Children of eight and over learn more from a machine that they build and see working than from a diagram. They need a solar transforming robot kit: snap-together pieces that make a walking humanoid, then come apart and make a dinosaur, a beetle or a drill vehicle, one at a time. This brief covers the humanoid, which must reuse limbs and skins from the other three wherever it can.

The child builds it without tools, screws or glue, sets it on a sunlit table and watches it go. It must walk forward on legs, swing its arms and stay upright. It runs on sunlight alone, with no battery to change, and must survive being held still in full sun.

The maker is an injection moulder of small toys. Its toolroom builds moulds with at most one sliding core for each piece, and its benches are staffed for hand work. It already buys a string of solar cells that this kit must use, and it already makes the vehicle's drill.

| Need | Target or limit |
|---|---|
| Volume | 200,000 kits a year |
| Size of the humanoid, walking | at most 110 mm high, 100 mm wide, 75 mm deep |
| Mass of the humanoid | at most 65 g |
| Walking speed, level table, full sun | at least 10 mm/s |
| Weakest light in which it still walks | half of full sun |
| Solar cell string (given) | 34 × 23 mm; 1.5 V and 80 mA in full sun, 0.12 W |
| Drill's spindle (given) | 2 mm square, driven at 100 rpm or more, unloaded |
| Force to pull any snapped joint apart | at most 20 N |
| Toy safety | EN 71-1 and ASTM F963, age 8 and over |

---

**What the sunlight has to do**

Full sun gives 80 mA, and half sun about 40 mA. The robot weighs about 55 g, or 0.54 N. Its body rises and falls about 0.6 mm in a stride, which costs 0.3 mJ. With the arms and friction, I estimate that walking needs 1.5 mN·m at the hip shaft. The drive must give that at 40 mA, and still make 10 mm/s in full sun.

**1. It skates, and never lifts a foot**

A robot that lifts a foot must first bring its weight over the other one. Here each foot's contacts begin 12.9 mm from the robot's middle, so the body would have to sway that far, with a mechanism to do it. Wheels driven directly would be simpler, but the legs would hang idle.

So both feet stay down and roll, and the legs swing in opposition. A pawl on each heel lets its wheel roll forward only. The foot that would slide back holds, and the other rolls ahead.

**2. A leg with a window, driven by an eccentric**

Each leg hangs from a peg 17.5 mm above the hip shaft and is 44.3 mm long to the ankle. An eccentric with 2.8 mm throw turns in a window in the leg. That swings the leg 9.2° each way (sin⁻¹ 2.8/17.5) and moves the ankle 7 mm each way.

A separate crank pin at 2.8 mm would run into the 4 mm hub. The eccentric is therefore a 13 mm ring that surrounds both the hub and the pin that drives the wheel.

**3. Keeping the body upright**

With a rigid ankle the foot would tilt with the leg, and a toe roller 20.2 mm ahead would lift 3.2 mm. With a free ankle alone the body would topple. A stay behind each leg makes a parallelogram with it, about 17 mm deep, so body and foot stay parallel.

Each foot stands on a 25.4 mm wheel, a toe roller and a heel roller. The ankle bears 20 mm from the robot's middle. That lies between the wheel's contact at 24.5 mm and the line through the rollers, which passes 14.6 mm out.

**4. Four reductions, 261:1**

A 6 × 12 mm coreless motor turns at 12,000 rpm on 1.2 V, which is 0.955 mN·m/A. The ratio is 38/8 × (38/10)³ = 261. At 88 % for each stage, the hip gets 0.955 × 261 × 0.88⁴ = 149 mN·m/A. The motor idles at 10 mA.

| At the hip shaft | Torque |
|---|---|
| Walking needs (estimate) | 1.5 mN·m |
| Drive at 50 mA | 6.0 mN·m |
| Stalled at 80 mA | 10.4 mN·m |

Walking so needs 1.5/149 A plus the idle current, about 20 mA.
- Three stages would need 44 mA, more than half sun gives.
- Five stages would turn the hips at 12 rpm, about 3 mm/s.
- Four give 46 rpm.

Teeth are module 0.4, in acetal, which runs dry on steel. At stall the last mesh carries 10.4/7.6 = 1.4 N on a 1.4 mm face, roughly 8 MPa at the tooth root. The second gear runs loose on the hip shaft, which saves a shaft.

**5. A take-off for the drill**

The last pinion also drives a short shaft with a 27-tooth crown gear. This turns a 10-tooth pinion at 46 × 2.7 = 124 rpm, on a shaft that points at an opening in the end of the gearbox. Its coupling has a 2.2 mm square socket. In the humanoid it idles.

**6. The gearbox is the torso**

Two ABS halves, each 9.4 mm deep with 1.3 mm walls, carry the gears inside and the limbs outside. They close on three dowels. The neck and the crank discs keep them shut, so no screw is needed. The closed case also keeps fingers and hair out of the gears.

**7. Arms that cost almost nothing to move**

A pin on each hip wheel meets a rib on the arm's inner side once a turn and lifts the arm forward. Its own weight brings it back to a stop under the shoulder. Linked arms would need two more rods, and would not swing freely when a child turns them.

The motor must turn clockwise, seen at its shaft, with red on plus. The other way round, the pins lock against the arms' stops.

**8. Panel and leads**

The cells lie on a 25 × 40 mm board under clear epoxy, on top of the head, where limbs do not shade them. They feed the motor directly. Stalled, the panel itself limits the current to 80 mA, so there is no fuse, and shade is the switch.

Two 0.6 mm leads are wedged in V notches, which take the pull off the solder. They run through clips and a slack loop into the gearbox, where a guide pinches them.

**9. Snaps that let go again**

Every barb has a sloping back. The shortest hook, on the arm, is 6.7 mm long and 1.2 mm thick and bends 0.35 mm: 1.5 × 1.2 × 0.35/6.7² = 1.4 % strain. ABS takes this repeatedly and holds its size well. The toe roller's spring fingers are shorter, about 5.5 mm, and bend 0.3 mm, which gives about 1.6 %; they need a trial of repeated snapping. Where friction alone holds a peg, crush ribs allow for scatter between mouldings.

**How the pieces are made**

- Shells, limbs, wheels and rollers: ABS, injection moulded with 1° draft on most walls. Only the shoulder, crank disc and leg stay need a slide, one each.
- Gears: acetal, injection moulded, with gates kept off the thrust faces.
- Shafts: 1.5 mm nickel-plated steel wire. Two have headed collars, and flats on the hip shaft set the cranks half a turn apart.
- Panel: an FR4 board, with the cells soldered by hand and the resin poured over.
- Pads: double-sided foam tape, die-cut.
- Bought: motor, cell string, lead wire and resin.

**Order of assembly**

1. Solder and pot the panel, stick it in the head and wedge the leads.
2. Press the pinion on the motor, push the motor into its half and slide in the wire guide.
3. Set the shafts with their white gears, then the three yellow gears, slowest first.
4. Lay in the drill shaft, add the crown gear and close the case.
5. On each side, press on the crank disc. Hang the leg with its foot and rollers, then add stay, pawl, lower wheel, hip wheel and shoulder.
6. Fit neck, face, collar jaws and head.
7. Clip the hands to the arms and snap the arms on.

Rebuilding and service run the same way backward, except for the potted panel.

**Check against the brief**

| Target | Verdict |
|---|---|
| 200,000 a year | Not shown yet: cavities and cycle times have to be worked out, and bench time for soldering and potting to be tested |
| 110 × 100 × 75 mm | Met: 99 × 88 × 64 mm walking; 67 mm deep with an arm turned over the top |
| 65 g | 55 g estimated; to be weighed |
| 10 mm/s | To be tested: 46 rpm at the motor's free speed × an estimated 17 mm a turn = 13 mm/s; the load will take some of that |
| Walks in half sun | To be tested: 20 mA needed, 40 mA there |
| Given cell string | Met: its 34 × 23 mm fits the 40 × 25 mm board, and it feeds the motor directly |
| Drill, 2 mm square, 100 rpm | The spindle fits if its corners are rounded by 0.1 mm or more; speed to be tested: 124 rpm at the motor's free speed |
| 20 N to pull apart | To be tested: 10 to 15 N estimated |
| EN 71-1, ASTM F963 | To be tested |
| One slide for each mould | Met: three pieces have one each, the rest none |
| Reuse from the other builds | Shown in part: the dinosaur's jaw makes the collar and its legs the arms, and two beetle legs make the hands; the other builds aren't in the model yet, so the fit there has to be checked |
| No tools, screws or glue for the child | To be tested: no screws, and the panel and pressed gears come ready from the bench, but the thumb fits need a trial |
| Held still in full sun | To be tested: the panel limits the motor to 80 mA |
| Walks forward, swings its arms, stays upright | To be tested, once it is worked out where the weight falls between the rollers, 20.2 mm ahead of each ankle and 16.4 mm behind |

**Weak spots that stay open**

- The legs sweep 28 mm for each turn of the hips, but play and the pawl's 2.2 mm tooth pitch take about 11 mm of it. Loose mouldings will cost speed first.
- There is no clutch. A child who forces a hip wheel round drives the gears backward, and can load the teeth beyond the stall figure. That load must be worked out before release, and a slipping clutch added if the teeth can't bear it.
- The panel lies nearly flat, so low sun gives less current.
- Swapped leads stall the robot, so polarity must be checked at the bench.

design.py (build123d, millimetres) builds the pieces and their assembly, and ends with product, the parts list, where each made piece names the folder of its shop programs. Its other words: bodies: what moves as one, the first standing still; joins: how the copies of a body hold; joints: a tree, each at 0 in the pose drawn; stops: copies that meet at the end of a range; loops: pins that close a linkage; couples: gears, screws, belts and cables; followers: pushed along until they touch; rolls: how it runs on the floor; cables: drawn only; order: each copy with the way it comes from, and how far; show: about six seconds of the product at work; along: threaded on before the wire is fixed; in_place: wound, tied or threaded where it sits; yearly: how many are made in a year; spec: the ratings, loads, sizes and flows of such a product; drives: what moves each axis. Part 1 of 3:

FILE: design.py
"""T4 solar transforming robot, built as the humanoid: one panel, one motor, and legs that skate."""
from functools import cache
from math import acos, asin, atan, atan2, copysign, cos, degrees, pi, radians, sin, tan

from build123d import *


# Outlines are lists of (x, y, corner radius). Pieces that lie across the robot have z along its x, counted from its middle.

# ---------------------------------------------------------------- general
WALL, THIN_WALL, SOCKET_WALL, RIB_T = 1.3, 1.1, 1.15, 1
DRAFT, RIB_DRAFT = 1.0, 0.6
LEAD = 0.3  # lead-in on pegs, shafts and bores
TIGHT = 0.015  # push fits, on the diameter: with their short seats, a thumb closes them
CRUSH, CRUSH_RIBS, CRUSH_RIB_D = 0.04, 3, 0.6  # where friction alone holds a peg, crush ribs stand CRUSH into it
LIGHT, FIRM = 0.02, 0.03  # interference on steel: of ABS hubs and of what goes on by thumb, and of the other acetal hubs
SNUG, RUN = 0.05, 0.1  # play of what only locates, and of what runs on steel
SEAT = 1.6  # straight length of a push fit; the rest is relieved, and has draft
PLAY, SPIN, BEARING = 0.25, 0.15, 0.12  # running fits, on the diameter: loose ones, wheels and arms, and those that keep the legs upright
FLOAT = 0.2  # end float
BARB, BARB_W, BARB_BACK, SLIT = 0.38, 1.2, 55, 1.2  # split pegs
HOOK_T, HOOK_BARB, HOOK_NOSE, CREST = 1.2, 0.45, 1.5, 0.15  # snap hooks, with backs of 45 degrees
FAR = 40  # reach of cuts that go right through
CENTRE = (0, 0)

# ---------------------------------------------------------------- skeleton
WHEEL_D = 25.4
LEG = 44.3  # leg pivot to ankle
PIVOT = 17.5  # leg pivot above the hip shaft
THROW = 2.8  # of the eccentrics
SWING = degrees(atan(THROW / PIVOT))
STRIDE = LEG * sin(radians(SWING))
ANKLE_Z = WHEEL_D / 2
HIP_Z = ANKLE_Z + LEG * cos(radians(SWING)) - PIVOT
CASE_TILT = 52  # the gearbox rises backward from the hip shaft
SHOULDER = (7.5, 60.2)
ARM_REST = 12  # an arm hangs back on its stop until the hip wheel's pin lifts it
ARM_POSE = {"right": 0, "left": ARM_REST}
HEAD_AT, HEAD_TILT = (4.3, 94.7), 8  # middle of the panel
JAW_TILT = 27

# ---------------------------------------------------------------- gear train
MODULE, PRESSURE, BACKLASH = 0.4, 20, 0.06
WHEEL_TEETH, PINION_TEETH, MOTOR_TEETH, CROWN_TEETH = 38, 10, 8, 27
PINION_SHIFT, MOTOR_SHIFT = 0.35, 0.45  # profile shifts, in modules
WHEEL_TOP, PINION_TOP, MOTOR_TOP, DEDENDUM = 1.05, 0.95, 0.8, 1.35  # in modules
CENTRES, MOTOR_CENTRES = 9.72, 9.37  # contact ratios 1.4 and 1.2, and over 1.05 with all the bearings' play taken up
SHAFT_D, LONG_SHAFT, SHORT_SHAFT, ROUND_SHAFT, DRILL_SHAFT = 1.5, 31, 16.2, 16, 15
FACE_W, PINION_W, BACK_HUB, LAYER = 1.4, 3, 0.4, 2.6  # yellow gears, and the step from one to the next
HUB_D, WHITE_HUB_D = 3.2, 4
WHITE_Z, WHITE_HUB = 2.9, (2, 5.6)
CROWN_D, CROWN_RIM, CROWN_Z, CROWN_HUB = 12, 0.9, (-3.9, -2.7, -1.75), (-5.6, -0.3)  # back, roots and tips
CROWN_TOOTH = (0.8, 0.2)  # thickness at root and tip
CROWN_GRIP = 1.8  # the crown gear slides on freely but for this length, so that it goes home by thumb
GATE_AT, GATE_WELL = (3.5, 0), (2, 0.4)  # spur wheels are gated on the web, off their thrust faces; the yellow ones, which pass close, in a well: diameter and depth
# Headed collars, as (diameter, from, to): the white gears and the crown gear are pressed up to them
LONG_COLLAR, SHORT_COLLAR = (2.8, WHITE_HUB[1], 6.3), (2.4, CROWN_HUB[1], WHITE_HUB[0])
FLAT_Y, FLAT_Z, DISC_GRIP = 0.45, 11.5, 2.2  # one flat at each end of the long shaft sets the cranks half a turn apart
MOTOR_D, MOTOR_L, MOTOR_FRONT, MOTOR_SHAFT_D, MOTOR_SHAFT_L = 6, 12, -1.5, 0.8, 4.6
MOTOR_NOSE, ROTOR_END = 0.6, 10
PINION_END = 1  # the closed end of a pinion, on which its shaft bottoms
MOTOR_PINION_W, MOTOR_PINION_Z = 4.6, MOTOR_FRONT - MOTOR_SHAFT_L - PINION_END
DRILL_PINION_W, DRILL_PINION_S = 4, 20.8
DRILL_RIBS, DRILL_RIB_W = (25, 30.3), 6  # bearings of the drill shaft
COUPLING_D, COUPLING_L, COUPLING_SQUARE, COUPLING_SOCKET = 5, 9, 2.2, 3
COLLAR_D, COLLAR = 6.8, (5.6, 6.8)  # keeps the coupling inside the gearbox's nose


def polar(radius, angle, centre=(0, 0)):
    return centre[0] + radius * cos(radians(angle)), centre[1] + radius * sin(radians(angle))


# In the gearbox x runs from the hip shaft toward the nose, y toward the chest.
FIRST_WAY, MOTOR_WAY, THIRD_WAY, SHORT_WAY = 86, 123, -3, 47
HIP_AT = (0, 0)
FIRST_AT = polar(CENTRES, FIRST_WAY)
MOTOR_AT = polar(MOTOR_CENTRES, MOTOR_WAY, FIRST_AT)
THIRD_AT = polar(CENTRES, THIRD_WAY)
SHORT_AT = polar(CENTRES, SHORT_WAY, THIRD_AT)
PIVOT_AT = polar(PIVOT, 90 - CASE_TILT)
FIRST_Z, SECOND_Z, THIRD_Z = -2 * LAYER, -LAYER, 0
DRILL_SHAFT_S = DRILL_PINION_S + PINION_END
COUPLING_S = DRILL_RIBS[1] + WALL + FLOAT

# ---------------------------------------------------------------- gearbox
CASE = [(-10.4, -5, 2.5), (-5, -10.4, 2.5), (33, -10.4, 2), (35, -4, 2), (39.8, 0.5, 2), (41.4, 13.5, 2), (38, 16.7, 2), (22, 17, 4), (8, 22.9, 2), (-8, 22.9, 2), (-10.4, 20.5, 2)]
CASE_W, CASE_BEVEL = 9.4, 1.3
CASE_FLOOR = CASE_W - WALL
BACK_Y, TAIL_X, NOSE_X = CASE[8][1], CASE[0][0], CASE[5][0]
DOWELS, DOWEL_D, DOWEL_L, DOWEL_BOSS = [(10.5, 18.6), (27.5, -7.6), (35.5, 13.8)], 2, 3.8, 4.2
BOSS_D, PASSING, SHAFT_FLOOR = 3.8, 0.7, 8.4  # shaft bosses, their room to a passing gear, and the end of their holes
CUP_W, CUP_MOUTH, CUP_LEDGE, LEAD_WAY, LEAD_CHANNEL = 12.8, 1, 1, 25, 1.8
CUP_D, CUP_RIB_W, MOTOR_STOP = 6.4, 0.8, 2.4  # guide ribs round the motor, and the stops before its face
# The motor slides in on the two ribs that its mesh presses it against, and the third stands clear. Only a short crush rib at the foot of each grips it, so a finger pushes it home
CUP_RIB_PLAY, CUP_GRIP = (0, 0, SNUG), 1
MOTOR_SEAT = [(-10, 13.1, 0.5), (-2.6, 13.1, 3), (0.2, 16, 3), (0.2, 22.4, 0.5), (-7.7, 22.4, 1), (-10, 20.2, 1)]
CAP, CAP_W = 5.6, 13  # square boss over the motor's pinion
PEG_D = 3.4
BELLY_PEG, CHEST_PEG, PEG_W = (2.6, 16), (28.9, 17.2), 17.2
EYE_AT, EYE_D, EYE_BORE, EYE_W = (-2, 25), 5.4, 2.4, 3.6
SIDE_LUG_Y, SIDE_LUG, SIDE_LUG_Z, SIDE_LUG_BORE = 13.3, (4.6, 4.6), (5.2, 8), 1.8
PRONG_Y, PRONG, PRONG_W = (-1.2, 3.2), (4, 2), 3
RIB_X, RIB, RIB_W = (17, 20.5), (1.4, 1.2), 5  # catch ribs on the gearbox's back, used by the other builds
GUIDE_X, GUIDE_L, GUIDE_W, GUIDE_LIP, GUIDE_GAP = 4.4, 4, 5.6, 0.9, (1.4, 0.5)  # wire guide, and the notch that pinches the leads
TONGUE, TONGUE_ROOT = (4, 2.7, 8.9), -18.5  # the hollow post that carries the neck: half width, front and rear, in the head's frame
LATCH_Y, LATCH_T, LATCH_ROOT = -0.9, 1.5, -21.5  # the sprung leaf before it, which holds the neck down
SHOULDER_PEG_W, SHOULDER_PEG_D = 17.5, 3.6
SPIGOT_END, SPIGOT_W = 3.4, 16.4  # stands in the shoulder's hollow
SHOULDER_HOOK_X, SHOULDER_HOOK_W, SHOULDER_CATCH = 6.1, 3, 16.5

# ---------------------------------------------------------------- hips and legs
DISC_D, DISC_Z, DISC_T = 23, CASE_W + FLOAT, 1.2  # the disc backs the link's window through its whole stroke
CRANK_HUB_D, CRANK_PIN_D, CRANK_R, CRANK_W = 4, 3.4, 6, 17.5
CRANK_SLIT, CRANK_END = 13, 22.8  # the crank pin is split, and snaps through the hip wheel
WHEEL_W, TREADS, TREAD_H, TREAD = 8.5, 36, 1.1, (1.4, 0.8)  # teeth: thickness at root and tip
WEB_DEPTH, BAND, BAND_H = 1.2, (1.7, 2.8), 0.7  # web and the band between the tooth rows, from the outer face
TREAD_CROWN, THRUST_RING = 1.2, 0.25  # a wheel runs on the crown of its tread; the smooth ring on its back keeps the teeth off the link
HIP_FACE, LOWER_FACE = 22.3, 27.3
ECCENTRIC_D = 13
FACE_RING = (12.6, 10.6, 0.3)  # groove in the hip wheel's face, over the eccentric: diameters and depth
KICK_D, KICK_R, KICK_WAY, KICK_L = 2.2, 9.4, 59, 5.3  # pin on the hip wheel's face, which swings the arm
LINK_Z = (DISC_Z + DISC_T + FLOAT / 2, 13.4, 17.3)  # inner face, step, outer face of the shin
LINK_PIN_D, LINK_PIN_W, LINK_W = 3.6, 17, 6.2  # the peg on the gearbox that a leg hangs from, and the link's width
LINK_HEAD, LINK_HEAD_Z = 6.4, (CASE_W + FLOAT / 2, 15.6)
WINDOW_L, WINDOW_R, FRAME_W = ECCENTRIC_D + 2 * THROW + 0.8, 3.5, 2.3
LINK_LAP, ANKLE_EYE = (8.5, 12.3), 7.2  # where thigh and shin overlap, above the ankle
# The ankle's eye reaches into the wheel and bears on a land at its end, between the foot's three points: wheel, toe roller and heel roller.
# Its bore is flared up and down, so that all three stay on the floor however the leg leans
ANKLE_LAND, ANKLE_FLARE = (19.6, 20.4), 0.3
AXLE_D, JOURNAL_D, JOURNAL_END, AXLE_END, AXLE_SLIT = 3, 4, ANKLE_LAND[1] + FLOAT, 28.6, 1.1
WHEEL_HUB_D, WHEEL_HUB = 5.6, (JOURNAL_END + FLOAT / 2, 26.9)
# The stay behind each leg makes a parallelogram with it, which keeps the body upright on the feet
STAY_HEAD, STAY_Z, STAY_JOG, STAY_BEND = (10, 12.2), (17.7, 19.5), (10, 28), 10  # it steps out from the gearbox to the heel
STAY_W, STAY_PIN, STAY_SLIT = 3.6, (2.85, 1.15), 1.3  # STAY_PIN: catch and tip
STAY_BOSS, STAY_WEB, STAY_JOURNAL = 6.6, 4.8, 3.8

# ---------------------------------------------------------------- foot (the left one; y from the ankle, z from the floor)
SOLE, FOOT_DRAFT, BAY = 1, 3, 4.5  # BAY: room before and behind the shin
FOOT_IN, INSTEP_OUT, HEEL_IN, HEEL_END = 9.4, 17.4, 8.4, 20.6
TOE_PLAN = [(FOOT_IN, -24.8, 1.8), (16.5, -27.4, 16), (23.6, -24.8, 1.8), (25.4, -15.5, 8), (25.4, -BAY, 2.1), (FOOT_IN, -BAY, 2.1)]
TOE_SIDE = [(-30, -3, 0), (0, -3, 0), (0, 15, 0), (-6.6, 15, 2), (-20, 8.8, 30), (-30, 2.6, 0)]
FENDER_Y, FENDER_LEAN = -10.4, 22
HEEL_SIDE = [(0, -3, 0), (24, -3, 0), (24, 2.6, 0), (10.5, 15.2, 2), (0, 16.8, 0)]
CHEEK = [(2, SOLE, 0), (8, SOLE, 0), (7.5, 15, 0), (4.6, 15.8, 0.5), (2.3, 10.5, 1)]
WAIST_OUT, WAIST_TOP, WAIST_ROOM = 13, 13.2, 10
FIN_IN, FIN = 11, [(-3, 12.5, 0), (10, 12.5, 0), (7, 19, 1), (3, 19, 3), (-2.6, 15, 1)]
ROLLERS = {"Toe roller": (16.7, -20.2), "Heel roller": (12.9, 16.4)}  # the body's weight lies between them
ROLLER_D, ROLLER_T, ROLLER_HUB, ROLLER_PIN_D, ROLLER_PIN_L = 8, 2, (2.8, 2.2), 1.6, 9
CROSS, CROSS_SLOT, LIP_Z = (6.3, 3.4), (2.4, 8.6), 2.8
ROLLER_BEARING, SEAT_Z = (4.5, 4.6), (1.6, 12)  # the plates that a roller's pins run in: reach, length, bottom and top
# A spring finger hangs on each side of a roller, and its barb leaves a way 0.3 narrower than the pin: (from the pin's middle, z)
FINGER = [(1.6, SEAT_Z[1]), (1.55, 7.5), (0.97, 4.4), (0.93, 3.5), (0.3, LIP_Z), (0.3, 2.6), (0.95, SEAT_Z[0]), (1.85, SEAT_Z[0]), (1.95, 4.4), (2.6, 7.5), (2.7, SEAT_Z[1])]
FINGER_W = 0.95
TOE_EDGE, FOOT_TOP = 1.2, 18
PAWL_AT, PAWL_PIN_D, PAWL_Z, PAWL_PIN_END = (17.3, 7.5), 2.9, (20.5, 25.5), 27.2
PAWL_HUB, PAWL_T = 5, 2.2
PAWL_WAY = 128.6
PAWL_BLADE = [(0, -1.4, 0), (7.7, -1.1, 0.4), (8.6, 0.1, 0.15), (5.4, 0.1, 3), (0, 1.4, 0)]
PAWL_TAIL, TAIL_WAY = (5.4, 2.2), 105  # its weight drops the pawl, and it meets the foot's stop before the pawl can fall over backward
PAWL_STOP, PAWL_LIFT = (24.5, 11.5, 12.8, 5.6), 12  # reach, front, rear and top of that stop, and the degrees that it allows
HEEL_PEG_AT, HEEL_PEG_D, HEEL_PEG_END = (16.5, 6.7), 2.8, 6.2
AXLE_PAD, PAWL_PAD, HEEL_PAD = 6, 4.6, 3.6  # pads round the side pegs

# ---------------------------------------------------------------- shoulders, arms and hands (the left ones; x backward, y up, from the shoulder)
BLOCK_L, BLOCK_TILT, BLOCK_T, BLOCK_Z = 12, 14, 6.6, (CASE_W, 28.3)  # BLOCK_L: from its peg to its socket
BLOCK_ROOM, BLOCK_WINDOW = (-2, 9, -2, 2, 0.8), (3.6, 2.2)  # its hollow, and the windows that the gearbox's hook catches in
ARM_PEG_D, ARM_PEG_END, ARM_SLIT = 4, 37, 1.7
ARM_Z, ARM_SEAT, ARM_BORE = 28.5, 35.2, 6.4
KICK_RIB, KICK_RIB_Z = (-5, -3.8, -19.3, -12.6, 0.3), 26.3  # on the arm's inner side: the hip wheel's pin pushes it forward
REST_LUG, REST_LUG_Z = 4, 26.5  # so much of the dish's rim stands proud, and comes to rest under the shoulder
ARM_RAISED = -180  # the pin swings an arm some 45 degrees; by hand it goes over the top
THIGH = [(-4, -14.2, 2), (11.2, 3.4, 2), (2, 13.6, 7), (-9.4, 13, 6), (-16.2, 2.4, 16), (-15, -11, 6)]
THIGH_LEVELS, THIGH_APEX = [(0, 1), (5.5, 0.975), (10, 0.76)], (4, -1)  # skirt and bevel: heights, and scales of the outline about the apex
THIGH_SIDE = [(-20, -1, 0), (20, -1, 0), (20, 7.4, 0), (0.5, 9.7, 50), (-20, 5.3, 0)]  # y and height: the crown slopes down to the shin
THIGH_BLEND = 1.5
ROD_L, ROD_WAY, ROD_W, ROD_T, ROD_ROOT = 26.8, 118, (5.8, 3.8), 2.8, 13.6
SLEEVE, SLEEVE_BORE, SLEEVE_Z, ROD_PIN_D, ROD_PIN_Z = 4.4, 2.4, (25.2, 31.6), 2.8, 34.3
SHIN = [(-5.2, -11.5, 0.5), (-5, -19.5, 7), (-8, -23.2, 2), (-12.4, -23.6, 0.5), (-12, -26.2, 0.5), (0.6, -26.6, 1.5), (7.8, -11.6, 3), (3.6, -6.2, 2), (0, -6.2, 0.5)]
SHIN_ROOM = [(-3.6, -15.2, 0.5), (-3.8, -20.4, 4), (-6.6, -23.8, 1), (-11, -23.7, 0.4), (-10.9, -25, 0.4), (-0.3, -25.2, 0.6), (6.3, -11.7, 2), (3, -7.4, 0.5), (1.8, -7.4, 0.3)]
SHIN_T, SHIN_BEVEL = 6, 0.6
TOE_PAD = [(-12.3, -24.4, 0), (-8, -24.4, 0), (-8.4, -22.3, 0.3), (-11.6, -22.5, 0.8)]
CLAW_X, CLAW, CLAW_T = (-7, -4.2, -1.4), (1.5, 1.6), 2.6
HAND_AT, HAND_WAY = (-23, -31), 28.5  # middle of the hand's wide end
LUG_X, LUG, LUG_Z = (14.4, 22), (2.8, 1.8), 38  # two lugs carry the hand
HAND_HOOK_X, HAND_HOOK_W, HAND_CATCH = 25.6, 1.6, 41.2
HAND_LOOPS, HAND_WINDOW = [(11.9, 16.9, -1.9, 1.9), (19.5, 27.9, -1.9, 1.9)], (25.6, 26.7, -0.85, 0.85)
HAND_NICK = [(25.3, 44, 0), (25.6, 43.1, 0), (26.8, 42.8, 0), (26.8, 44, 0)]  # across the ridge, where it falls to the tip
HAND_ROWS = [(0, 5.5, 36.2, 1.4, 43.6), (6.8, 5.3, 36.2, 1.4, 43.7), (26, 2.9, 41.2, 1.3, 43.8)]  # x, half width, shoulder, half ridge, top
HAND_TIP = (29.6, 1.6, 38.8, 0.8, 39.6)
HAND_RIM = [(-5, 29), (7, 29), (13, 35), (20, 36), (29.6, 38.4), (35, 38.4)]
HAND_WALL, HAND_NOTCH, HAND_TAB, HAND_SLOT, HAND_STEP = 1.1, (4, 3.8), (1.2, 4.2, 0.9), (1.6, 8.4, 1.5), (1.3, 9.2, 0.7)

# ---------------------------------------------------------------- head (from the middle of the panel; the rim of its top is z = 0)
HEAD_ROWS = [(-18, 17.2, 18.8, 17, -24, 24), (3, 16.2, 18.1, 16.5, -20.9, 23)]  # z, half widths front, middle and rear, front and rear corners
ROOF_ROWS = [(-20, 25, 23.7, 22), (4, 11.8, 14.6, 12)]  # the sloping facets along the top: z and half widths
HEAD_BOW, HEAD_BOW_R, HEAD_CORNER, HEAD_EDGE, HEAD_CREASES = (3.2, 1.2), (62, 120), 1.4, 0.6, (-11, 14.5)
HEAD_RIM = [(-32, -15), (-23, -15), (-14, -16.2), (-3.5, -16.7), (0.5, -13.9), (8.5, -13.7), (14.2, -8.2), (15.6, -8), (21.3, -9.8), (30, -10)]
RIM_NOTCH_AT, RIM_NOTCH_D = (-7, -16.2), 2
EAR = [(-2.2, 0, 2), (0.6, 2.4, 2), (10, 1.6, 30), (19, 0, 10)]
PANEL, PANEL_PLAY, RECESS = (25, 40), 0.25, 3
BOARD_T, BOARD_CORNER, RESIN_T, RESIN_EDGE = 0.8, 0.6, 1.6, 1.2
CELL, BUS_Y, RIBBON = (23, 34, 0.4), 15.5, (1.5, 0.1)  # the string of cells, and the ribbon across its end: width and thickness
LAND, LAND_Y = (6, 2), 18.4  # the board's lands lie beyond the cells, where an iron reaches the ribbons
PAD, PAD_CORNER, PAD_AT = (4, 24, 1), 0.5, (10, 6.5)
HEAD_WINDOWS = [(-12.6, 20, 10), (4.6, 14, 8), (15.2, 14, 7.4)]  # y, width, length
POST_AT, POST_D, POST_L, SOCKET_END = (7.2, -4), 3, 5, -11
BROW = (11.6, 9.4, 2.4, 0.4)  # notch in the brow: widths, height, depth
SEAM_Y, SEAM_W, SEAM_X = 2.8, 1, 18
BADGE = [(0, 0.6, 0.2), (2.3, -1.7, 0.2), (1.4, -4.4, 0.2), (-1.4, -4.4, 0.2), (-2.3, -1.7, 0.2)]  # five-sided recess over each seam
BADGE_DEPTH = 0.2
CROSS_RIB_Y, CROSS_RIB_END, TRAY_END = 10, -8, 12  # TRAY_END: where the recess's floor spreads to the side walls
CLIP_X, CLIP_Y, CLIP_PITCH, CLIP_END = 4, 19.4, 2.3, -8.6
PINCH, PINCH_Z = (1.2, 0.4), -5  # a V in the cross rib, into which each lead is wedged, takes the pull off its solder
FORK_X, FORK, FORK_END = 2, (1.2, 4), -9.5
SOLDER_AT = (4, 4.6)
NECK, NECK_RIM = (11, -7.4, 10.6), -17.6  # half width, front, rear
NECK_ARM, NECK_ARM_Y, JAW_PEG_Y, JAW_PEG_D = (9.2, 2.2), 2.3, 4.5, 3.4
JAW_CATCH, JAW_SLIT, JAW_ROOM, JAW_BOSS = 22.6, 15.5, 5, 7.2  # the split peg that a jaw snaps on
JAW_HUB, JAW_HUB_IN = 6.4, 17.4
KEY_R, KEY_D, KEY_END = 5, 2, 22.4  # the second pin that keeps a jaw from turning
NECK_MOUTH = -16.2  # the tongue's socket stands on the gearbox
CHEEK_Y, CHEEK_END = 2, -21  # the neck's cheeks hold the gearbox's halves together
HEAD_HOOK_Y, HEAD_HOOK_W, HEAD_REBATE, HEAD_NOSE = 3.6, 4.4, 0.35, 1.25  # hooks in the head's middle window
FACE_STOP = (-15.7, -14.5)  # rib in the head that keeps the face on its pegs
FACE_PEG_X, FACE_PEG_D, FACE_PEG_L = 6, 2.6, 4.2

# The face: x across, y up as the head's z, z forward.
FACE = [(-14.7, -13, 1.5), (-14.7, -21.5, 1.6), (-7, -22.3, 0.3), (-5.5, -26.2, 2), (-5.3, -28.2, 0.6), (0, -29.3, 2), (5.3, -28.2, 0.6), (5.5, -26.2, 2), (7, -22.3, 0.3), (14.7, -21.5, 1.6), (14.7, -13, 1.5)]
NOSE, NOSE_SWEEP, NOSE_LEAN = (-22, 16.5), 13.5, 7
FACE_RIM = [(-34, 14), (-28, 14), (-22.6, -NECK[1]), (-8, -NECK[1])]
VISOR = [(-13.2, -14.4, 0.5), (-13.2, -20.2, 0.8), (0, -21.8, 0.5), (13.2, -20.2, 0.8), (13.2, -14.4, 0.5)]
CHIN = [(-8, -25.6, 0), (0, -27.5, 0), (8, -25.6, 0), (8, -31, 0), (-8, -31, 0)]
RELIEF = 0.4

# The collar's jaws: x backward along the jaw and y up, from their peg.
JAW = {"right": [(-29.5, -4.1, 0.5), (-19, -5, 20), (2, -5.2, 3), (5.8, -1.5, 3), (5, 7.2, 2), (3, 9.2, 1.5), (-5, 9.8, 2), (-9.4, 0.9, 0.4), (-10.6, 1.6, 0.5), (-29.5, 1.6, 0.5)],
       "left": [(-29.5, -4.1, 0.5), (-19, -5, 20), (0, -5.2, 3), (3.6, -3.6, 1.5), (4.6, 7, 2), (2.6, 9, 1.5), (-4.6, 9, 2), (-9.4, 0.9, 0.4), (-10.6, 1.6, 0.5), (-29.5, 1.6, 0.5)]}
JAW_TIP, JAW_IN, JAW_OUT, JAW_EDGE, JAW_DRAFT = 6.9, 19.8, 24.4, 0.6, 0.7
JAW_PLAN = [(-29, 0, 0), (20, 0, 0), (20, JAW_OUT, 0), (-13, JAW_OUT, 24), (-25.6, 21, 2.5), (-28, 12, 30)]
JAW_RIM = [(-34, JAW_TIP), (-21, JAW_TIP), (-20.2, 16.4), (-16, 18), (-9.4, JAW_IN), (6.2, JAW_IN), (7, 21.6), (20, 21.6)]
TAB, TAB_AT, TAB_BORE = [(3, -0.4, 0), (13.6, 0.6, 2.2), (13.4, 5.6, 2.2), (3, 6, 0)], (10.9, 3), 2.4
FORK_MOUTH = (2.6, 2, 7)
LEAD_D = 0.6

# ---------------------------------------------------------------- frames
HANDS = {"right": -1, "left": 1}


def across(at, turn=0):
    """A frame whose z runs along the robot's x, at (y, z)."""
    return Pos(0, *at) * Plane.YZ.location * Rot(0, 0, turn)


def spot(frame, *point):
    return [round(v, 3) for v in (frame * Pos(*point)).position]


def way(frame, *direction):
    return [round(v, 4) for v in (frame * Pos(*direction)).position - frame.position]


GEARBOX = across((0, HIP_Z), CASE_TILT)
HEAD = Pos(0, *HEAD_AT) * Rot(HEAD_TILT, 0, 0)
HEAD_SIDE_PLANE = Plane(GEARBOX.inverse() * across(HEAD_AT, HEAD_TILT))  # the head's y and z, seen in the gearbox
BLOCK_PLANE = Plane(GEARBOX.inverse() * across(SHOULDER, BLOCK_TILT))
STAY_AT = (PAWL_AT[0], HIP_Z + PIVOT + PAWL_AT[1] - ANKLE_Z)
STAY_IN_CASE = spot(GEARBOX.inverse(), 0, *STAY_AT)[:2]
JAW_AT = spot(HEAD, 0, JAW_PEG_Y, NECK_RIM)[1:]
REST_PLANE = Plane(Rot(0, 0, BLOCK_TILT - ARM_REST))  # the shoulder's axes, seen from the resting arm
HAND_PLANE = Plane(Pos(*HAND_AT) * Rot(0, 0, HAND_WAY))
HAND_HOOK = Plane(HAND_PLANE.location * Pos(HAND_HOOK_X, 0))
HEAD_HOOK = Plane((HEAD_WINDOWS[1][1] / 2 - 2 * SNUG, HEAD_HOOK_Y, 0))
HEAD_CATCH = -RECESS - HEAD_REBATE - SNUG
FLIP = Rot(180, 0, 0)
ALONG_Y = Plane(origin=(0, 0, 0), x_dir=(0, 0, 1), z_dir=(0, 1, 0))
CUT, KEEP = Mode.SUBTRACT, Mode.INTERSECT


# ---------------------------------------------------------------- sketches and features
def rise(length, angle=DRAFT):
    return abs(length) * tan(radians(angle))


def rect(x0, x1, y0, y1, radius=0):
    return [(x0, y0, radius), (x1, y0, radius), (x1, y1, radius), (x0, y1, radius)]


def around(at, width, height, radius=0):
    return rect(at[0] - width / 2, at[0] + width / 2, at[1] - height / 2, at[1] + height / 2, radius)


def under(line, depth=60):
    """All that lies under a line of points, as an outline."""
    return [*((x, y, 0) for x, y in line), (line[-1][0], line[-1][1] - depth, 0), (line[0][0], line[-1][1] - depth, 0)]


def fork_mouth(width, throat, end):
    """A slot along x from the origin, which opens to twice its width beyond the throat."""
    half = [(0, width / 2, 0), (throat, width / 2, 0), (end, width, 0)]
    return half + [(x, -y, 0) for x, y, _ in half[::-1]]


def outline(points, plane=Plane.XY, z=0, inset=0):
    """A sketch of straight sides and round corners, moved in by inset."""
    corners = [Vector(p[0], p[1]) for p in points]
    sense = 1 if sum(a.cross(b).Z for a, b in zip(corners, corners[1:] + corners[:1])) > 0 else -1
    bends = []
    for k, corner in enumerate(corners):
        come, go = (corner - corners[k - 1]).normalized(), (corners[(k + 1) % len(corners)] - corner).normalized()
        turn = atan2(come.cross(go).Z, come.dot(go))
        inward = Vector(-come.Y - go.Y, come.X + go.X).normalized() * sense
        radius = points[k][2] and max(points[k][2] - (inset if turn * sense > 0 else -inset), 0.15)
        bends.append((corner + inward * inset / cos(turn / 2), radius * tan(abs(turn) / 2), come, go, abs(turn)))
    marks = []
    for k, (corner, reach, come, go, turn) in enumerate(bends):
        reach *= min(1, *(0.98 * (corner - other).length / (reach + far + 1e-9) for other, far, *_ in (bends[k - 1], bends[(k + 1) % len(bends)])))
        marks.append((corner - come * reach, corner + (go - come).normalized() * reach * tan(turn / 4), corner + go * reach))
    with BuildSketch(plane.offset(z)) as sketch:
        with BuildLine():
            for k, (start, middle, end) in enumerate(marks):
                Line(marks[k - 1][2], start)
                if points[k][2]:
                    ThreePointArc(start, middle, end)
        make_face()
    return sketch.sketch


def prism(points, z0, z1, plane=Plane.XY, inset=0, mode=Mode.ADD):
    extrude(outline(points, plane, z0, inset), z1 - z0, dir=plane.z_dir, mode=mode)


def stack(points, levels, plane=Plane.XY, mode=Mode.ADD):
    """An outline lofted through levels of (z, inset)."""
    loft([outline(points, plane, z, inset) for z, inset in levels], ruled=True, mode=mode)


def drafted(points, z0, z1, plane=Plane.XY, inset=0, draft=DRAFT, mode=Mode.ADD):
    """An outline drawn from z0 to z1, narrowing by the draft."""
    stack(points, [(z0, inset), (z1, inset + rise(z1 - z0, draft))], plane, mode)


def upright_plane(plane, at=(0, 0)):
    """The plane through at that holds that plane's x and its normal."""
    return Plane(plane.from_local_coords((*at, 0)), x_dir=plane.x_dir, z_dir=-plane.y_dir)


def turned(profile, at=(0, 0), plane=Plane.XY, mode=Mode.ADD):
    """A profile of (radius, z) revolved about the plane's normal through at."""
    side, ends = upright_plane(plane, at), [(0, profile[0][1]), *profile, (0, profile[-1][1])]
    revolve(outline([(r, z, 0) for r, z in ends], side), Axis(side.origin, plane.z_dir), mode=mode)


def boss(at, d, root, tip, plane=Plane.XY, draft=DRAFT, mode=Mode.ADD):
    """A round boss, d across at its tip."""
    turned([(d / 2 + rise(tip - root, draft), root), (d / 2, tip)], at, plane, mode)


def peg(at, d, root, tip, plane=Plane.XY, draft=0):
    """A round peg with a lead-in."""
    back = LEAD if root > tip else -LEAD
    turned([(d / 2 + rise(tip - root, draft), root), (d / 2, tip + back), (d / 2 - LEAD, tip)], at, plane)


def bore(at, d, mouth, end, plane=Plane.XY, lead=LEAD, draft=0):
    """A round hole with a lead-in at its mouth."""
    step, r = lead if end > mouth else -lead, d / 2 + rise(end - mouth, draft)
    turned([(r + lead, mouth), (r, mouth + step), (d / 2, end)] if lead else [(r, mouth), (d / 2, end)], at, plane, CUT)


def plug(at, d, root, tip, plane=Plane.XY, straight=SEAT):
    """A push-fit peg: straight at its root, relieved and drafted beyond, so that only its seat grips."""
    out = 1 if tip > root else -1
    seat, relieved = root + out * straight, d / 2 - SNUG
    end = relieved - rise(tip - seat, RIB_DRAFT)
    turned([(d / 2, root), (d / 2, seat), (relieved, seat + out * LEAD), (end, tip - out * LEAD), (end - LEAD, tip)], at, plane)


def socket(at, d, mouth, end, tight=TIGHT):
    """The hole that grips a plug of that diameter."""
    inward, r = 1 if end > mouth else -1, (d - tight) / 2
    seat = mouth + inward * SEAT
    turned([(r + LEAD, mouth), (r, mouth + inward * LEAD), (r, seat), (r - rise(end - seat, RIB_DRAFT), end)], at, mode=CUT)


def ribbed_socket(at, d, mouth, end):
    """A hole along z that holds a plug on crush ribs, which give to a thumb and still grip when the mouldings scatter."""
    socket(at, d, mouth, end, -SPIN)
    r = CRUSH_RIB_D / 2
    for k in range(CRUSH_RIBS):
        turned([(r / 2, mouth + LEAD), (r, mouth + 2 * LEAD), (r, end)], polar(d / 2 - 2 * CRUSH + r, 90 + 360 * k / CRUSH_RIBS, at))
    bore(at, d - 2 * CRUSH, mouth, end, lead=0)  # a narrow land on each rib


def split_peg(at, d, root, slit, catch, tip, plane=Plane.XY, gap=SLIT, draft=0):
    """A peg, split along the plane's y from slit to tip. Each prong has a narrow barb, which needs a third of the slit to pass its hole."""
    r, crest = d / 2, catch + BARB / tan(radians(BARB_BACK))
    with BuildPart() as barbs:
        turned([(r, catch), (r + BARB, crest), (r + BARB, crest + CREST), (r - SNUG, tip - LEAD - SNUG)], at, plane)
        prism(around(at, 2 * d, BARB_W), catch, tip, plane, mode=KEEP)
    peg(at, d, root, tip, plane, draft)
    add(barbs.part)
    prism(rect(-gap / 2, gap / 2, slit, tip + gap, gap / 2 - SNUG), -d, d, upright_plane(plane, at), mode=CUT)


def hook_head(catch, nose=HOOK_NOSE, thickness=HOOK_T):
    """The outline of a hook above its catch, with the barb along x."""
    crest = catch + HOOK_BARB
    return [(0, catch, 0), (HOOK_BARB, crest, 0), (HOOK_BARB, crest + CREST, 0), (-2 * SNUG, catch + nose, 0), (-thickness, catch + nose, 0), (-thickness, catch, 0)]


def hook_window(root, catch, width):
    """The hole under a hook's barb, through which the mould's core rises."""
    lean = rise(catch - root, RIB_DRAFT)
    return rect(-lean, HOOK_T, -width / 2 - lean, width / 2 + lean)


def hook(plane, root, catch, width, nose=HOOK_NOSE):
    """A snap hook that stands on a wall, with its barb along the plane's x."""
    drafted(rect(-HOOK_T, 0, -width / 2, width / 2), catch, root, plane, draft=-RIB_DRAFT)
    prism(hook_head(catch, nose), -width / 2, width / 2, upright_plane(plane))
    prism(hook_window(root, catch, width), root - WALL - FLOAT, root, plane, mode=CUT)


def gear_sketch(teeth, z, shift=0.0, addendum=WHEEL_TOP):
    """Involute teeth, the first along x."""
    pitch, angle = MODULE * teeth / 2, radians(PRESSURE)
    base, root, top = pitch * cos(angle), pitch - MODULE * (DEDENDUM - shift), pitch + MODULE * (addendum + shift)
    involute = lambda a: tan(a) - a
    half = lambda r: degrees((pi / 2 + 2 * shift * tan(angle)) / teeth - BACKLASH / 4 / pitch + involute(angle) - involute(acos(min(base / r, 1))))
    radii = [root, (max(base, root) + top) / 2, top]
    with BuildSketch(Plane.XY.offset(z)) as sketch:
        with BuildLine():
            for k in range(teeth):
                middle, following = 360 * k / teeth, 360 * (k + 1) / teeth
                flanks = [[polar(r, middle + side * half(r)) for r in radii] for side in (-1, 1)]
                ThreePointArc(*flanks[0])
                Line(flanks[0][2], flanks[1][2])
                ThreePointArc(*flanks[1][::-1])
                Line(flanks[1][0], polar(root, following - half(root)))
        make_face()
    return sketch.sketch


def creases(faces, chosen):
    """The edges where faces whose normal is chosen meet the others, but for the underside's."""
    picked = [e for f in faces if chosen(f.normal_at()) for e in f.edges()]
    floor = min(f.bounding_box().min.Z for f in faces)
    return [e for e in picked if picked.count(e) == 1 and e.bounding_box().max.Z > floor + 0.1]


def other_side(part, about=Plane.XY):
    with BuildPart() as mirrored:
        add(part)
        mirror(about=about, mode=Mode.REPLACE)
    return mirrored.part


# ---------------------------------------------------------------- gears and shafts
def make_yellow_gear():
    with BuildPart() as gear:
        extrude(gear_sketch(WHEEL_TEETH, 0), FACE_W)
        extrude(gear_sketch(PINION_TEETH, FACE_W, PINION_SHIFT, PINION_TOP), PINION_W)
        boss(CENTRE, HUB_D, 0, -BACK_HUB)
        bore(CENTRE, SHAFT_D + RUN, FACE_W + PINION_W, -BACK_HUB)
        bore(GATE_AT, GATE_WELL[0], 0, GATE_WELL[1], lead=0, draft=10)
    return gear.part


def make_white_gear():
    with BuildPart() as gear:
        extrude(gear_sketch(WHEEL_TEETH, WHITE_Z), FACE_W)
        for tip in WHITE_HUB:
            boss(CENTRE, WHITE_HUB_D, WHITE_Z, tip)
        bore(CENTRE, SHAFT_D - FIRM, *WHITE_HUB[::-1], lead=LEAD / 2)
        bore(CENTRE, SHAFT_D - FIRM, *WHITE_HUB, lead=LEAD / 2)
    return gear.part


def make_crown_gear():
    back, roots, tips = CROWN_Z
    with BuildPart() as gear:
        boss(CENTRE, CROWN_D, roots, back)
        for tip in CROWN_HUB:
            boss(CENTRE, HUB_D, roots, tip)
        inner, outer = CROWN_D / 2 - CROWN_RIM, CROWN_D / 2 - 0.1
        tooth = loft([outline(rect(inner, outer, -t / 2, t / 2), z=z) for t, z in zip(CROWN_TOOTH, (roots, tips))], mode=Mode.PRIVATE)
        with PolarLocations(0, CROWN_TEETH, start_angle=180 / CROWN_TEETH):
            add(tooth)
        bore(CENTRE, SHAFT_D - LIGHT, *CROWN_HUB[::-1], lead=0)
        bore(CENTRE, SHAFT_D + SNUG, CROWN_HUB[1], CROWN_HUB[0] + CROWN_GRIP, lead=LEAD / 2)
    return gear.part


def make_motor_pinion():
    with BuildPart() as pinion:
        extrude(gear_sketch(MOTOR_TEETH, 0, MOTOR_SHIFT, MOTOR_TOP), MOTOR_PINION_W)
        bore(CENTRE, MOTOR_SHAFT_D - LIGHT, MOTOR_PINION_W, PINION_END)
    return pinion.part


def make_drill_pinion():
    with BuildPart() as pinion:
        extrude(gear_sketch(PINION_TEETH, 0, PINION_SHIFT, PINION_TOP), DRILL_PINION_W)
        bore(CENTRE, SHAFT_D - FIRM, DRILL_PINION_W, PINION_END)
    return pinion.part


def make_drill_coupling():
    """Takes the drill's square spindle in the vehicle build."""
    with BuildPart() as coupling:
        boss(CENTRE, COLLAR_D, *COLLAR[::-1])
        boss(CENTRE, COUPLING_D, COLLAR[1], COUPLING_L)
        boss(CENTRE, WHITE_HUB_D, COLLAR[0], 0)
        drafted(around(CENTRE, COUPLING_SQUARE, COUPLING_SQUARE, 0.3), COUPLING_L, COUPLING_L - COUPLING_SOCKET, mode=CUT)
        bore(CENTRE, SHAFT_D - LIGHT, 0, DRILL_SHAFT_S + DRILL_SHAFT - COUPLING_S)
    return coupling.part


def shaft_profile(length, collar=None):
    """Wire, pointed at both ends, as (radius, z)."""
    r, end = SHAFT_D / 2, length / 2
    upset = [(r, collar[1]), (collar[0] / 2, collar[1]), (collar[0] / 2, collar[2]), (r, collar[2])] if collar else []
    return [(r - LEAD, -end), (r, LEAD - end), *upset, (r, end - LEAD), (r - LEAD, end)]


def shaft(length, collar=None):
    with BuildPart() as rod:
        turned(shaft_profile(length, collar))
    return rod.part


def make_long_shaft():
    """Both flats face the same way; the same disc, turned over, so has its crank opposite."""
    with BuildPart() as rod:
        turned(shaft_profile(LONG_SHAFT, LONG_COLLAR))
        for side in (-1, 1):
            prism(rect(-SHAFT_D, SHAFT_D, FLAT_Y, SHAFT_D), side * FLAT_Z, side * LONG_SHAFT / 2, mode=CUT)
    return rod.part


def make_short_shaft():
    return shaft(SHORT_SHAFT, SHORT_COLLAR)


def make_round_shaft():
    return shaft(ROUND_SHAFT)


def make_drill_shaft():
    """A round shaft, knurled for the pinion and the coupling."""
    return shaft(DRILL_SHAFT)


def make_motor():
    """0612 coreless motor: 6 mm can, 12 long, 0.8 mm shaft, with the leads at its back."""
    with BuildPart() as can:
        turned([(MOTOR_D / 2 - LEAD, 0), (MOTOR_D / 2, LEAD), (MOTOR_D / 2, MOTOR_L - LEAD), (MOTOR_D / 2 - LEAD, MOTOR_L)])
        boss(CENTRE, 2 * MOTOR_SHAFT_D, 0, -MOTOR_NOSE, draft=0)
        bore(CENTRE, MOTOR_SHAFT_D + SNUG, -MOTOR_NOSE, ROTOR_END + SNUG, lead=0)
    return can.part


def make_motor_shaft():
    with BuildPart() as rotor:
        boss(CENTRE, MOTOR_SHAFT_D, ROTOR_END, -MOTOR_SHAFT_L, draft=0)
        chamfer(rotor.edges().sort_by(Axis.Z)[0], 2 * SNUG)
    return rotor.part


# ---------------------------------------------------------------- gearbox
def case_shell(side, wall=0.0):
    """One half's skin, or the room that lies a wall inside it."""
    top, bevel = CASE_W - wall, CASE_BEVEL - wall / 2
    lean = wall + rise(top - bevel)
    with BuildPart() as shell:
        stack(CASE, [(0, wall), (side * (top - bevel), lean), (side * top, lean + bevel)])
    return shell.part

def shoulder_hook(side):
    """The plane of the hook that holds a shoulder on that half."""
    return Plane(BLOCK_PLANE.from_local_coords((SHOULDER_HOOK_X, BLOCK_ROOM[2] + 3 * SNUG, 0)), x_dir=-BLOCK_PLANE.y_dir, z_dir=(0, 0, side))


def case_half(side):
    """What the two halves share: shell, dowel bosses, drill-shaft ribs, and the pegs and lugs that the four builds use."""
    floor, top, stay_end = side * CASE_FLOOR, side * CASE_W, side * (STAY_PIN[0] + SNUG)
    post, front, rear = TONGUE
    lean = rise(SOCKET_END - TONGUE_ROOT, RIB_DRAFT)
    tongue = [(front - lean, TONGUE_ROOT, 0), (rear + lean, TONGUE_ROOT, 0), (rear, SOCKET_END, 2 * LEAD), (front, SOCKET_END, 2 * LEAD)]
    latch = [(LATCH_Y - x, z, 0) for x, z, _ in [(0, LATCH_ROOT, 0), *hook_head(SOCKET_END, thickness=LATCH_T)[:-1], (-LATCH_T, LATCH_ROOT, 0)]]
    drill = Plane(origin=(0, SHORT_AT[1], 0), x_dir=(0, 1, 0), z_dir=(1, 0, 0))
    with BuildPart() as inside:
        for x in DRILL_RIBS:
            drafted(around((x + WALL / 2, SHORT_AT[1]), WALL, DRILL_RIB_W), 0, top, draft=-RIB_DRAFT)
        for at in DOWELS:
            boss(at, DOWEL_BOSS, top, 0)
        boss(STAY_IN_CASE, STAY_BOSS, top, stay_end)
        drafted(rect(STAY_IN_CASE[0] - STAY_WEB / 2, STAY_IN_CASE[0] + STAY_WEB / 2, CASE[1][1], STAY_IN_CASE[1]), stay_end, top, draft=-DRAFT)
        add(case_shell(side, WALL / 2), mode=KEEP)
    with BuildPart() as half:
        add(case_shell(side))
        boss(CHEST_PEG, PEG_D, 0, side * PEG_W, draft=RIB_DRAFT)
        drafted(rect(EYE_AT[0] - EYE_D / 2, EYE_AT[0] + EYE_D / 2, BACK_Y - 1, EYE_AT[1] + EYE_D / 2)[:2] + around(EYE_AT, EYE_D, EYE_D, EYE_D / 2 - 0.1)[2:], 0, side * EYE_W)
        for y in PRONG_Y:
            drafted(rect(TAIL_X - PRONG[0], TAIL_X + 1, y - PRONG[1] / 2, y + PRONG[1] / 2, 0.6), 0, side * PRONG_W)
        for x in RIB_X:
            drafted(rect(x, x + RIB[0], CASE[1][1] - RIB[1], CASE[1][1] + 1, 0.3), 0, side * RIB_W)
        lug = rect(TAIL_X - SIDE_LUG[0], TAIL_X + 1, SIDE_LUG_Y - SIDE_LUG[1] / 2, SIDE_LUG_Y + SIDE_LUG[1] / 2)
        drafted([(x, y, 2 * (x < TAIL_X)) for x, y, _ in lug], *(side * z for z in SIDE_LUG_Z))
        boss(STAY_IN_CASE, STAY_BOSS, 0, side * (STAY_HEAD[0] - FLOAT / 2), draft=RIB_DRAFT)
        for shape in (tongue, latch):
            drafted(shape, 0, side * post, HEAD_SIDE_PLANE, draft=RIB_DRAFT)
        drafted(rect(front, rear, NECK_MOUTH - WALL, SOCKET_END, WALL + LEAD), 0, side * (post - WALL), HEAD_SIDE_PLANE, WALL, mode=CUT)
        add(case_shell(side, WALL), mode=CUT)
        add(inside.part)
        bore(EYE_AT, EYE_BORE, side * EYE_W, 0, lead=0, draft=DRAFT)
        bore((TAIL_X - SIDE_LUG[0] / 2, SIDE_LUG_Y), SIDE_LUG_BORE, *(side * z for z in SIDE_LUG_Z[::-1]), lead=0)
        peg(BELLY_PEG, PEG_D, floor, side * PEG_W, draft=RIB_DRAFT)
        plug((BLOCK_L, 0), SHOULDER_PEG_D, top, side * SHOULDER_PEG_W, BLOCK_PLANE)
        spigot = rect(BLOCK_ROOM[0], SPIGOT_END, *BLOCK_ROOM[2:])
        seat = SNUG + rise(SPIGOT_W - CASE_W, RIB_DRAFT)
        stack(spigot, [(top, SNUG), (side * (SPIGOT_W - LEAD), seat), (side * SPIGOT_W, seat + LEAD)], BLOCK_PLANE)
        drafted(spigot, floor, side * (SPIGOT_W - WALL), BLOCK_PLANE, SOCKET_WALL, mode=CUT)
        hook(shoulder_hook(side), CASE_W, SHOULDER_CATCH, SHOULDER_HOOK_W)
        bore(STAY_IN_CASE, LINK_PIN_D + BEARING, side * (STAY_HEAD[0] - FLOAT / 2), side * STAY_PIN[1], draft=RIB_DRAFT)
        peg(PIVOT_AT, LINK_PIN_D, floor, side * LINK_PIN_W, draft=RIB_DRAFT)
        boss(CENTRE, SHAFT_D + RUN, DRILL_RIBS[0] - 1, DRILL_RIBS[1] + 2, drill, 0, CUT)
        boss(CENTRE, COUPLING_D + 2 * PLAY, NOSE_X - 5, NOSE_X + 1, drill, 0, CUT)
    return half.part


def bearing(at, side, mouth, hole, through=False, gear=None):
    """A boss on a half's floor, with a shaft's hole. gear: the way and the far face of a gear that passes, where only half the boss stands."""
    boss(at, BOSS_D, side * CASE_FLOOR, mouth, draft=RIB_DRAFT)
    bore(at, hole, mouth, side * (CASE_W if through else SHAFT_FLOOR), lead=0 if gear else LEAD, draft=RIB_DRAFT)
    if gear:
        toward, face = gear
        drafted(rect(-LEAD, BOSS_D, -BOSS_D, BOSS_D), mouth, face + side * PASSING, Plane(Pos(*at) * Rot(0, 0, toward)), mode=CUT)


def make_motor_half():
    channel = polar(MOTOR_D / 2 + LEAD, LEAD_WAY, MOTOR_AT)
    back = MOTOR_FRONT + MOTOR_L
    with BuildPart() as seat:
        drafted(MOTOR_SEAT, CASE_W, CUP_MOUTH)
        add(case_shell(1, WALL / 2), mode=KEEP)
    with BuildPart() as half:
        add(case_half(1))
        add(seat.part)
        boss(MOTOR_AT, CUP_D + 2 * THIN_WALL, CASE_FLOOR, CUP_W)
        boss(channel, LEAD_CHANNEL + 2 * THIN_WALL, CASE_FLOOR, CUP_W)
        bore(MOTOR_AT, CUP_D, CUP_MOUTH, back, lead=0, draft=RIB_DRAFT)
        foot, r = CUP_D / 2 + LEAD, CRUSH_RIB_D / 2
        for k, play in enumerate(CUP_RIB_PLAY):
            crest, angle = MOTOR_D / 2 + play, LEAD_WAY + 360 * (k + 0.5) / CRUSH_RIBS
            radial = Plane(Pos(*MOTOR_AT) * Rot(90, angle, 0))
            prism([(foot, CUP_MOUTH, 0), (crest, CUP_MOUTH + WALL, 0), (crest, back, 0), (foot, back, 0)], -CUP_RIB_W / 2, CUP_RIB_W / 2, radial)
            turned([(r / 2, back - CUP_GRIP - 2 * LEAD), (r, back - CUP_GRIP), (r, back)], polar(MOTOR_D / 2 - CRUSH + r, angle, MOTOR_AT))
        bore(MOTOR_AT, MOTOR_D - 2 * CUP_LEDGE, back, CUP_W - THIN_WALL, lead=0, draft=DRAFT)
        way_out = Plane(Pos(*MOTOR_AT) * Rot(0, 0, LEAD_WAY))
        drafted(rect(0, MOTOR_D / 2 + LEAD + LEAD_CHANNEL / 2, -LEAD_CHANNEL / 2, LEAD_CHANNEL / 2, 0.8), CUP_W - THIN_WALL, CUP_MOUTH, way_out, draft=-RIB_DRAFT, mode=CUT)
        drafted(rect(0, MOTOR_D, -LEAD_CHANNEL / 2, LEAD_CHANNEL / 2), CASE_FLOOR, CUP_MOUTH, way_out, -0.1, -RIB_DRAFT, CUT)
        bearing(HIP_AT, 1, LONG_COLLAR[2] + FLOAT, SHAFT_D + RUN, through=True)
        bearing(SHORT_AT, 1, WHITE_HUB[1] + FLOAT, SHAFT_D + RUN)
        bearing(THIRD_AT, 1, THIRD_Z + FACE_W + PINION_W + FLOAT, SHAFT_D + SNUG)
        bearing(FIRST_AT, 1, FIRST_Z + FACE_W + PINION_W + FLOAT, SHAFT_D + SNUG, gear=(FIRST_WAY + 180, WHITE_Z + FACE_W))
        for at in DOWELS:
            ribbed_socket(at, DOWEL_D, 0, CASE_FLOOR - WALL)
        drafted(around((GUIDE_X, BACK_Y), GUIDE_L, 2 * WALL + 1), 0, GUIDE_W + 0.05, mode=CUT)
    return half.part


def make_cover_half():
    x, y = MOTOR_AT
    with BuildPart() as stops:
        for rib in (rect(x - WALL / 2, x + WALL / 2, y + MOTOR_STOP, BACK_Y), rect(TAIL_X, x - MOTOR_STOP, y - WALL / 2, y + WALL / 2)):
            drafted(rib, MOTOR_FRONT - FLOAT, -CASE_W, draft=-RIB_DRAFT)
        add(case_shell(-1, WALL / 2), mode=KEEP)
    with BuildPart() as half:
        add(case_half(-1))
        add(stops.part)
        drafted(around(MOTOR_AT, CAP, CAP, 0.8), -CASE_FLOOR, -CAP_W)
        drafted(around(MOTOR_AT, CAP, CAP, 0.8), -CASE_FLOOR, WALL - CAP_W, inset=WALL - 0.1, mode=CUT)
        bearing(HIP_AT, -1, SECOND_Z - BACK_HUB - FLOAT, SHAFT_D + RUN, through=True, gear=(FIRST_WAY, FIRST_Z))
        bearing(SHORT_AT, -1, CROWN_HUB[0] - FLOAT, SHAFT_D + RUN)
        bearing(THIRD_AT, -1, THIRD_Z - BACK_HUB - FLOAT, SHAFT_D + SNUG, gear=(THIRD_WAY + 180, SECOND_Z))
        bearing(FIRST_AT, -1, FIRST_Z - BACK_HUB - FLOAT, SHAFT_D + SNUG)
        for at in DOWELS:
            plug(at, DOWEL_D, 0, DOWEL_L)
            bore(at, DOWEL_D, -CASE_W, -WALL, lead=0, draft=RIB_DRAFT)
    return half.part


def make_wire_guide():
    """Slides into the slot in the motor half's wall, and pinches the leads in its notch."""
    gap = WALL / 2 + 0.1
    with BuildPart() as guide:
        drafted(around(CENTRE, GUIDE_L - 0.1, 2 * gap + GUIDE_LIP), 0, GUIDE_W)
        for side in (-1, 1):
            drafted(around((0, side * (gap + GUIDE_LIP / 2 + 0.05)), GUIDE_L + 2 * GUIDE_LIP, GUIDE_LIP + 0.1, 0.3), 0, GUIDE_W, draft=RIB_DRAFT)
        drafted(around(CENTRE, GUIDE_GAP[0], 4 * WALL), GUIDE_W, GUIDE_W - GUIDE_GAP[1], mode=CUT)
    return guide.part


# ---------------------------------------------------------------- hips and legs
def make_crank_disc():
    """Its D-shaped hole finds the shaft's flat before it grips the knurl."""
    top, r, end = DISC_Z + DISC_T, DISC_D / 2, LONG_SHAFT / 2
    with BuildPart() as disc:
        turned([(r, DISC_Z), (r, top - LEAD - FLOAT), (r - LEAD - FLOAT, top)])
        prism([(-DISC_D, DISC_Z, 0), (DISC_D, DISC_Z, 0), (DISC_D, top - rise(DISC_D, RIB_DRAFT), 0), (0, top, 0), (-DISC_D, top - rise(DISC_D, RIB_DRAFT), 0)], -DISC_D, DISC_D, Plane.YZ, mode=KEEP)
        plug(CENTRE, CRANK_HUB_D, top - FLOAT, CRANK_W, straight=SEAT + FLOAT)
        split_peg((CRANK_R, 0), CRANK_PIN_D, top - FLOAT, CRANK_SLIT, HIP_FACE - WEB_DEPTH + SNUG, CRANK_END, draft=RIB_DRAFT)
        bore(CENTRE, SHAFT_D + SNUG, DISC_Z, end - DISC_GRIP)
        bore(CENTRE, SHAFT_D - LIGHT, DISC_Z, end, lead=0)
        prism(rect(-SHAFT_D / 2, SHAFT_D / 2, FLAT_Y + LIGHT, SHAFT_D / 2 + FLOAT), FLAT_Z + FLOAT, end)
    return disc.part


def wheel_rim(face):
    """Two rows of teeth with a band between them, and the web."""
    tip, root = WHEEL_D / 2, WHEEL_D / 2 - TREAD_H
    flank = [(root, -TREAD[0] / 2), (tip, -TREAD[1] / 2), (tip, TREAD[1] / 2), (root, TREAD[0] / 2)]
    teeth = [(*polar(r, 360 * k / TREADS + degrees(asin(w / r))), 0) for k in range(TREADS) for r, w in flank]
    back, parting = face - WHEEL_W, face - BAND[1]
    with BuildPart() as rim:
        stack(teeth, [(back, rise(parting - back, TREAD_CROWN)), (parting, 0), (face, rise(face - parting, TREAD_CROWN))])
        boss(CENTRE, 2 * (root - FLOAT), back, back - THRUST_RING)
        boss(CENTRE, 2 * (root + BAND_H), parting, face - BAND[0])
        boss(CENTRE, 2 * (root - WALL), face, face - WEB_DEPTH, draft=10, mode=CUT)
        boss(CENTRE, 2 * (root - WALL), back - THRUST_RING, face - WEB_DEPTH - WALL, mode=CUT)
    return rim.part


def make_lower_wheel():
    web = LOWER_FACE - WEB_DEPTH
    with BuildPart() as wheel:
        add(wheel_rim(LOWER_FACE))
        for end in WHEEL_HUB:
            boss(CENTRE, WHEEL_HUB_D, web - WALL / 2, end)
        bore(CENTRE, AXLE_D + SPIN, *WHEEL_HUB)
    return wheel.part


@cache
def make_left_hip_wheel():
    """Its eccentric ring, which swings the leg, lies along x."""
    web, seat, centre = HIP_FACE - WEB_DEPTH - WALL, DISC_Z + DISC_T, (THROW, 0)
    pins = (CENTRE, CRANK_HUB_D), ((CRANK_R, 0), CRANK_PIN_D)
    with BuildPart() as groove:
        boss(centre, FACE_RING[0], web + WALL, web + WALL - FACE_RING[2], draft=10)
        boss(centre, FACE_RING[1], web, web + WALL, draft=10, mode=CUT)
    with BuildPart() as wheel:
        add(wheel_rim(HIP_FACE))
        boss(centre, ECCENTRIC_D, web, seat, draft=RIB_DRAFT)
        boss(centre, ECCENTRIC_D - 2 * WALL, seat, web, draft=RIB_DRAFT, mode=CUT)
        drafted(rect(0, CRANK_R, -CRANK_PIN_D / 2, CRANK_PIN_D / 2), seat, web, draft=-RIB_DRAFT)
        for at, d in pins:
            boss(at, d + 2 * SOCKET_WALL, web, seat, draft=RIB_DRAFT)
        add(groove.part, mode=CUT)
        socket(CENTRE, CRANK_HUB_D, seat, web)
        bore((CRANK_R, 0), CRANK_PIN_D + SNUG, seat, CRANK_END, draft=RIB_DRAFT)
        peg(polar(KICK_R, KICK_WAY + 180), KICK_D, web + WALL, HIP_FACE + KICK_L, draft=DRAFT)
    return wheel.part


def make_right_hip_wheel():
    return other_side(make_left_hip_wheel())


def make_leg_link():
    """Hangs from the gearbox's peg along x: the window follows the eccentric, the eye takes the foot's journal."""
    inner, step, outer = LINK_Z
    window, r = around((PIVOT, 0), WINDOW_L, ECCENTRIC_D + PLAY, WINDOW_R), (JOURNAL_D + BEARING) / 2
    with BuildSketch(Plane((LEG, 0, step))) as flare:
        Ellipse(r + ANKLE_FLARE, r)
    with BuildSketch(Plane((LEG, 0, ANKLE_LAND[0]))) as land:
        Circle(r)
    with BuildPart() as link:
        drafted(rect(0, LEG - LINK_LAP[0], -LINK_W / 2, LINK_W / 2, 0.6), step, inner)
        drafted(window, step, inner, inset=-FRAME_W)
        prism(window, inner, step, mode=CUT)
        turned([(LINK_HEAD / 2 - rise(step - LINK_HEAD_Z[0]), LINK_HEAD_Z[0]), (LINK_HEAD / 2, step), (LINK_HEAD / 2 - rise(LINK_HEAD_Z[1] - step), LINK_HEAD_Z[1])])
        bore(CENTRE, LINK_PIN_D + BEARING, LINK_HEAD_Z[0], LINK_PIN_W, draft=RIB_DRAFT)  # with the peg's taper, so that it bears all along
        drafted(rect(LEG - LINK_LAP[1], LEG, -LINK_W / 2, LINK_W / 2, 0.6), step, outer)
        boss((LEG, 0), ANKLE_EYE, step, ANKLE_LAND[1])
        drafted(rect(LEG - LINK_LAP[1] + WALL, LEG - ANKLE_EYE / 2 - FLOAT, WALL - LINK_W / 2, LINK_W / 2 - WALL, 1.4), outer, step + WALL, mode=CUT)
        loft([flare.sketch, land.sketch], mode=CUT)
        bore((LEG, 0), 2 * r, *ANKLE_LAND, lead=0)
    return link.part


def make_leg_stay():
    """Hangs from its split pin along x; its eye takes the journal on the heel."""
    inner, outer = STAY_Z
    edges = [[(0, head, 0), (STAY_JOG[0], head, STAY_BEND), (STAY_JOG[1], heel, STAY_BEND), (LEG, heel, 0)] for head, heel in zip(STAY_HEAD, STAY_Z)]
    with BuildPart() as stay:
        prism(edges[0] + edges[1][::-1], -STAY_W / 2, STAY_W / 2, Plane.XZ)
        boss(CENTRE, LINK_PIN_D + 2 * SOCKET_WALL, *STAY_HEAD, draft=0)
        boss((LEG, 0), STAY_JOURNAL + SPIN + 2 * SOCKET_WALL, inner, outer, draft=0)
        split_peg(CENTRE, LINK_PIN_D, -STAY_HEAD[0], -STAY_HEAD[0], -STAY_PIN[0], -STAY_PIN[1], Plane(FLIP), STAY_SLIT, RIB_DRAFT)
        bore((LEG, 0), STAY_JOURNAL + SPIN, outer, inner)
    return stay.part
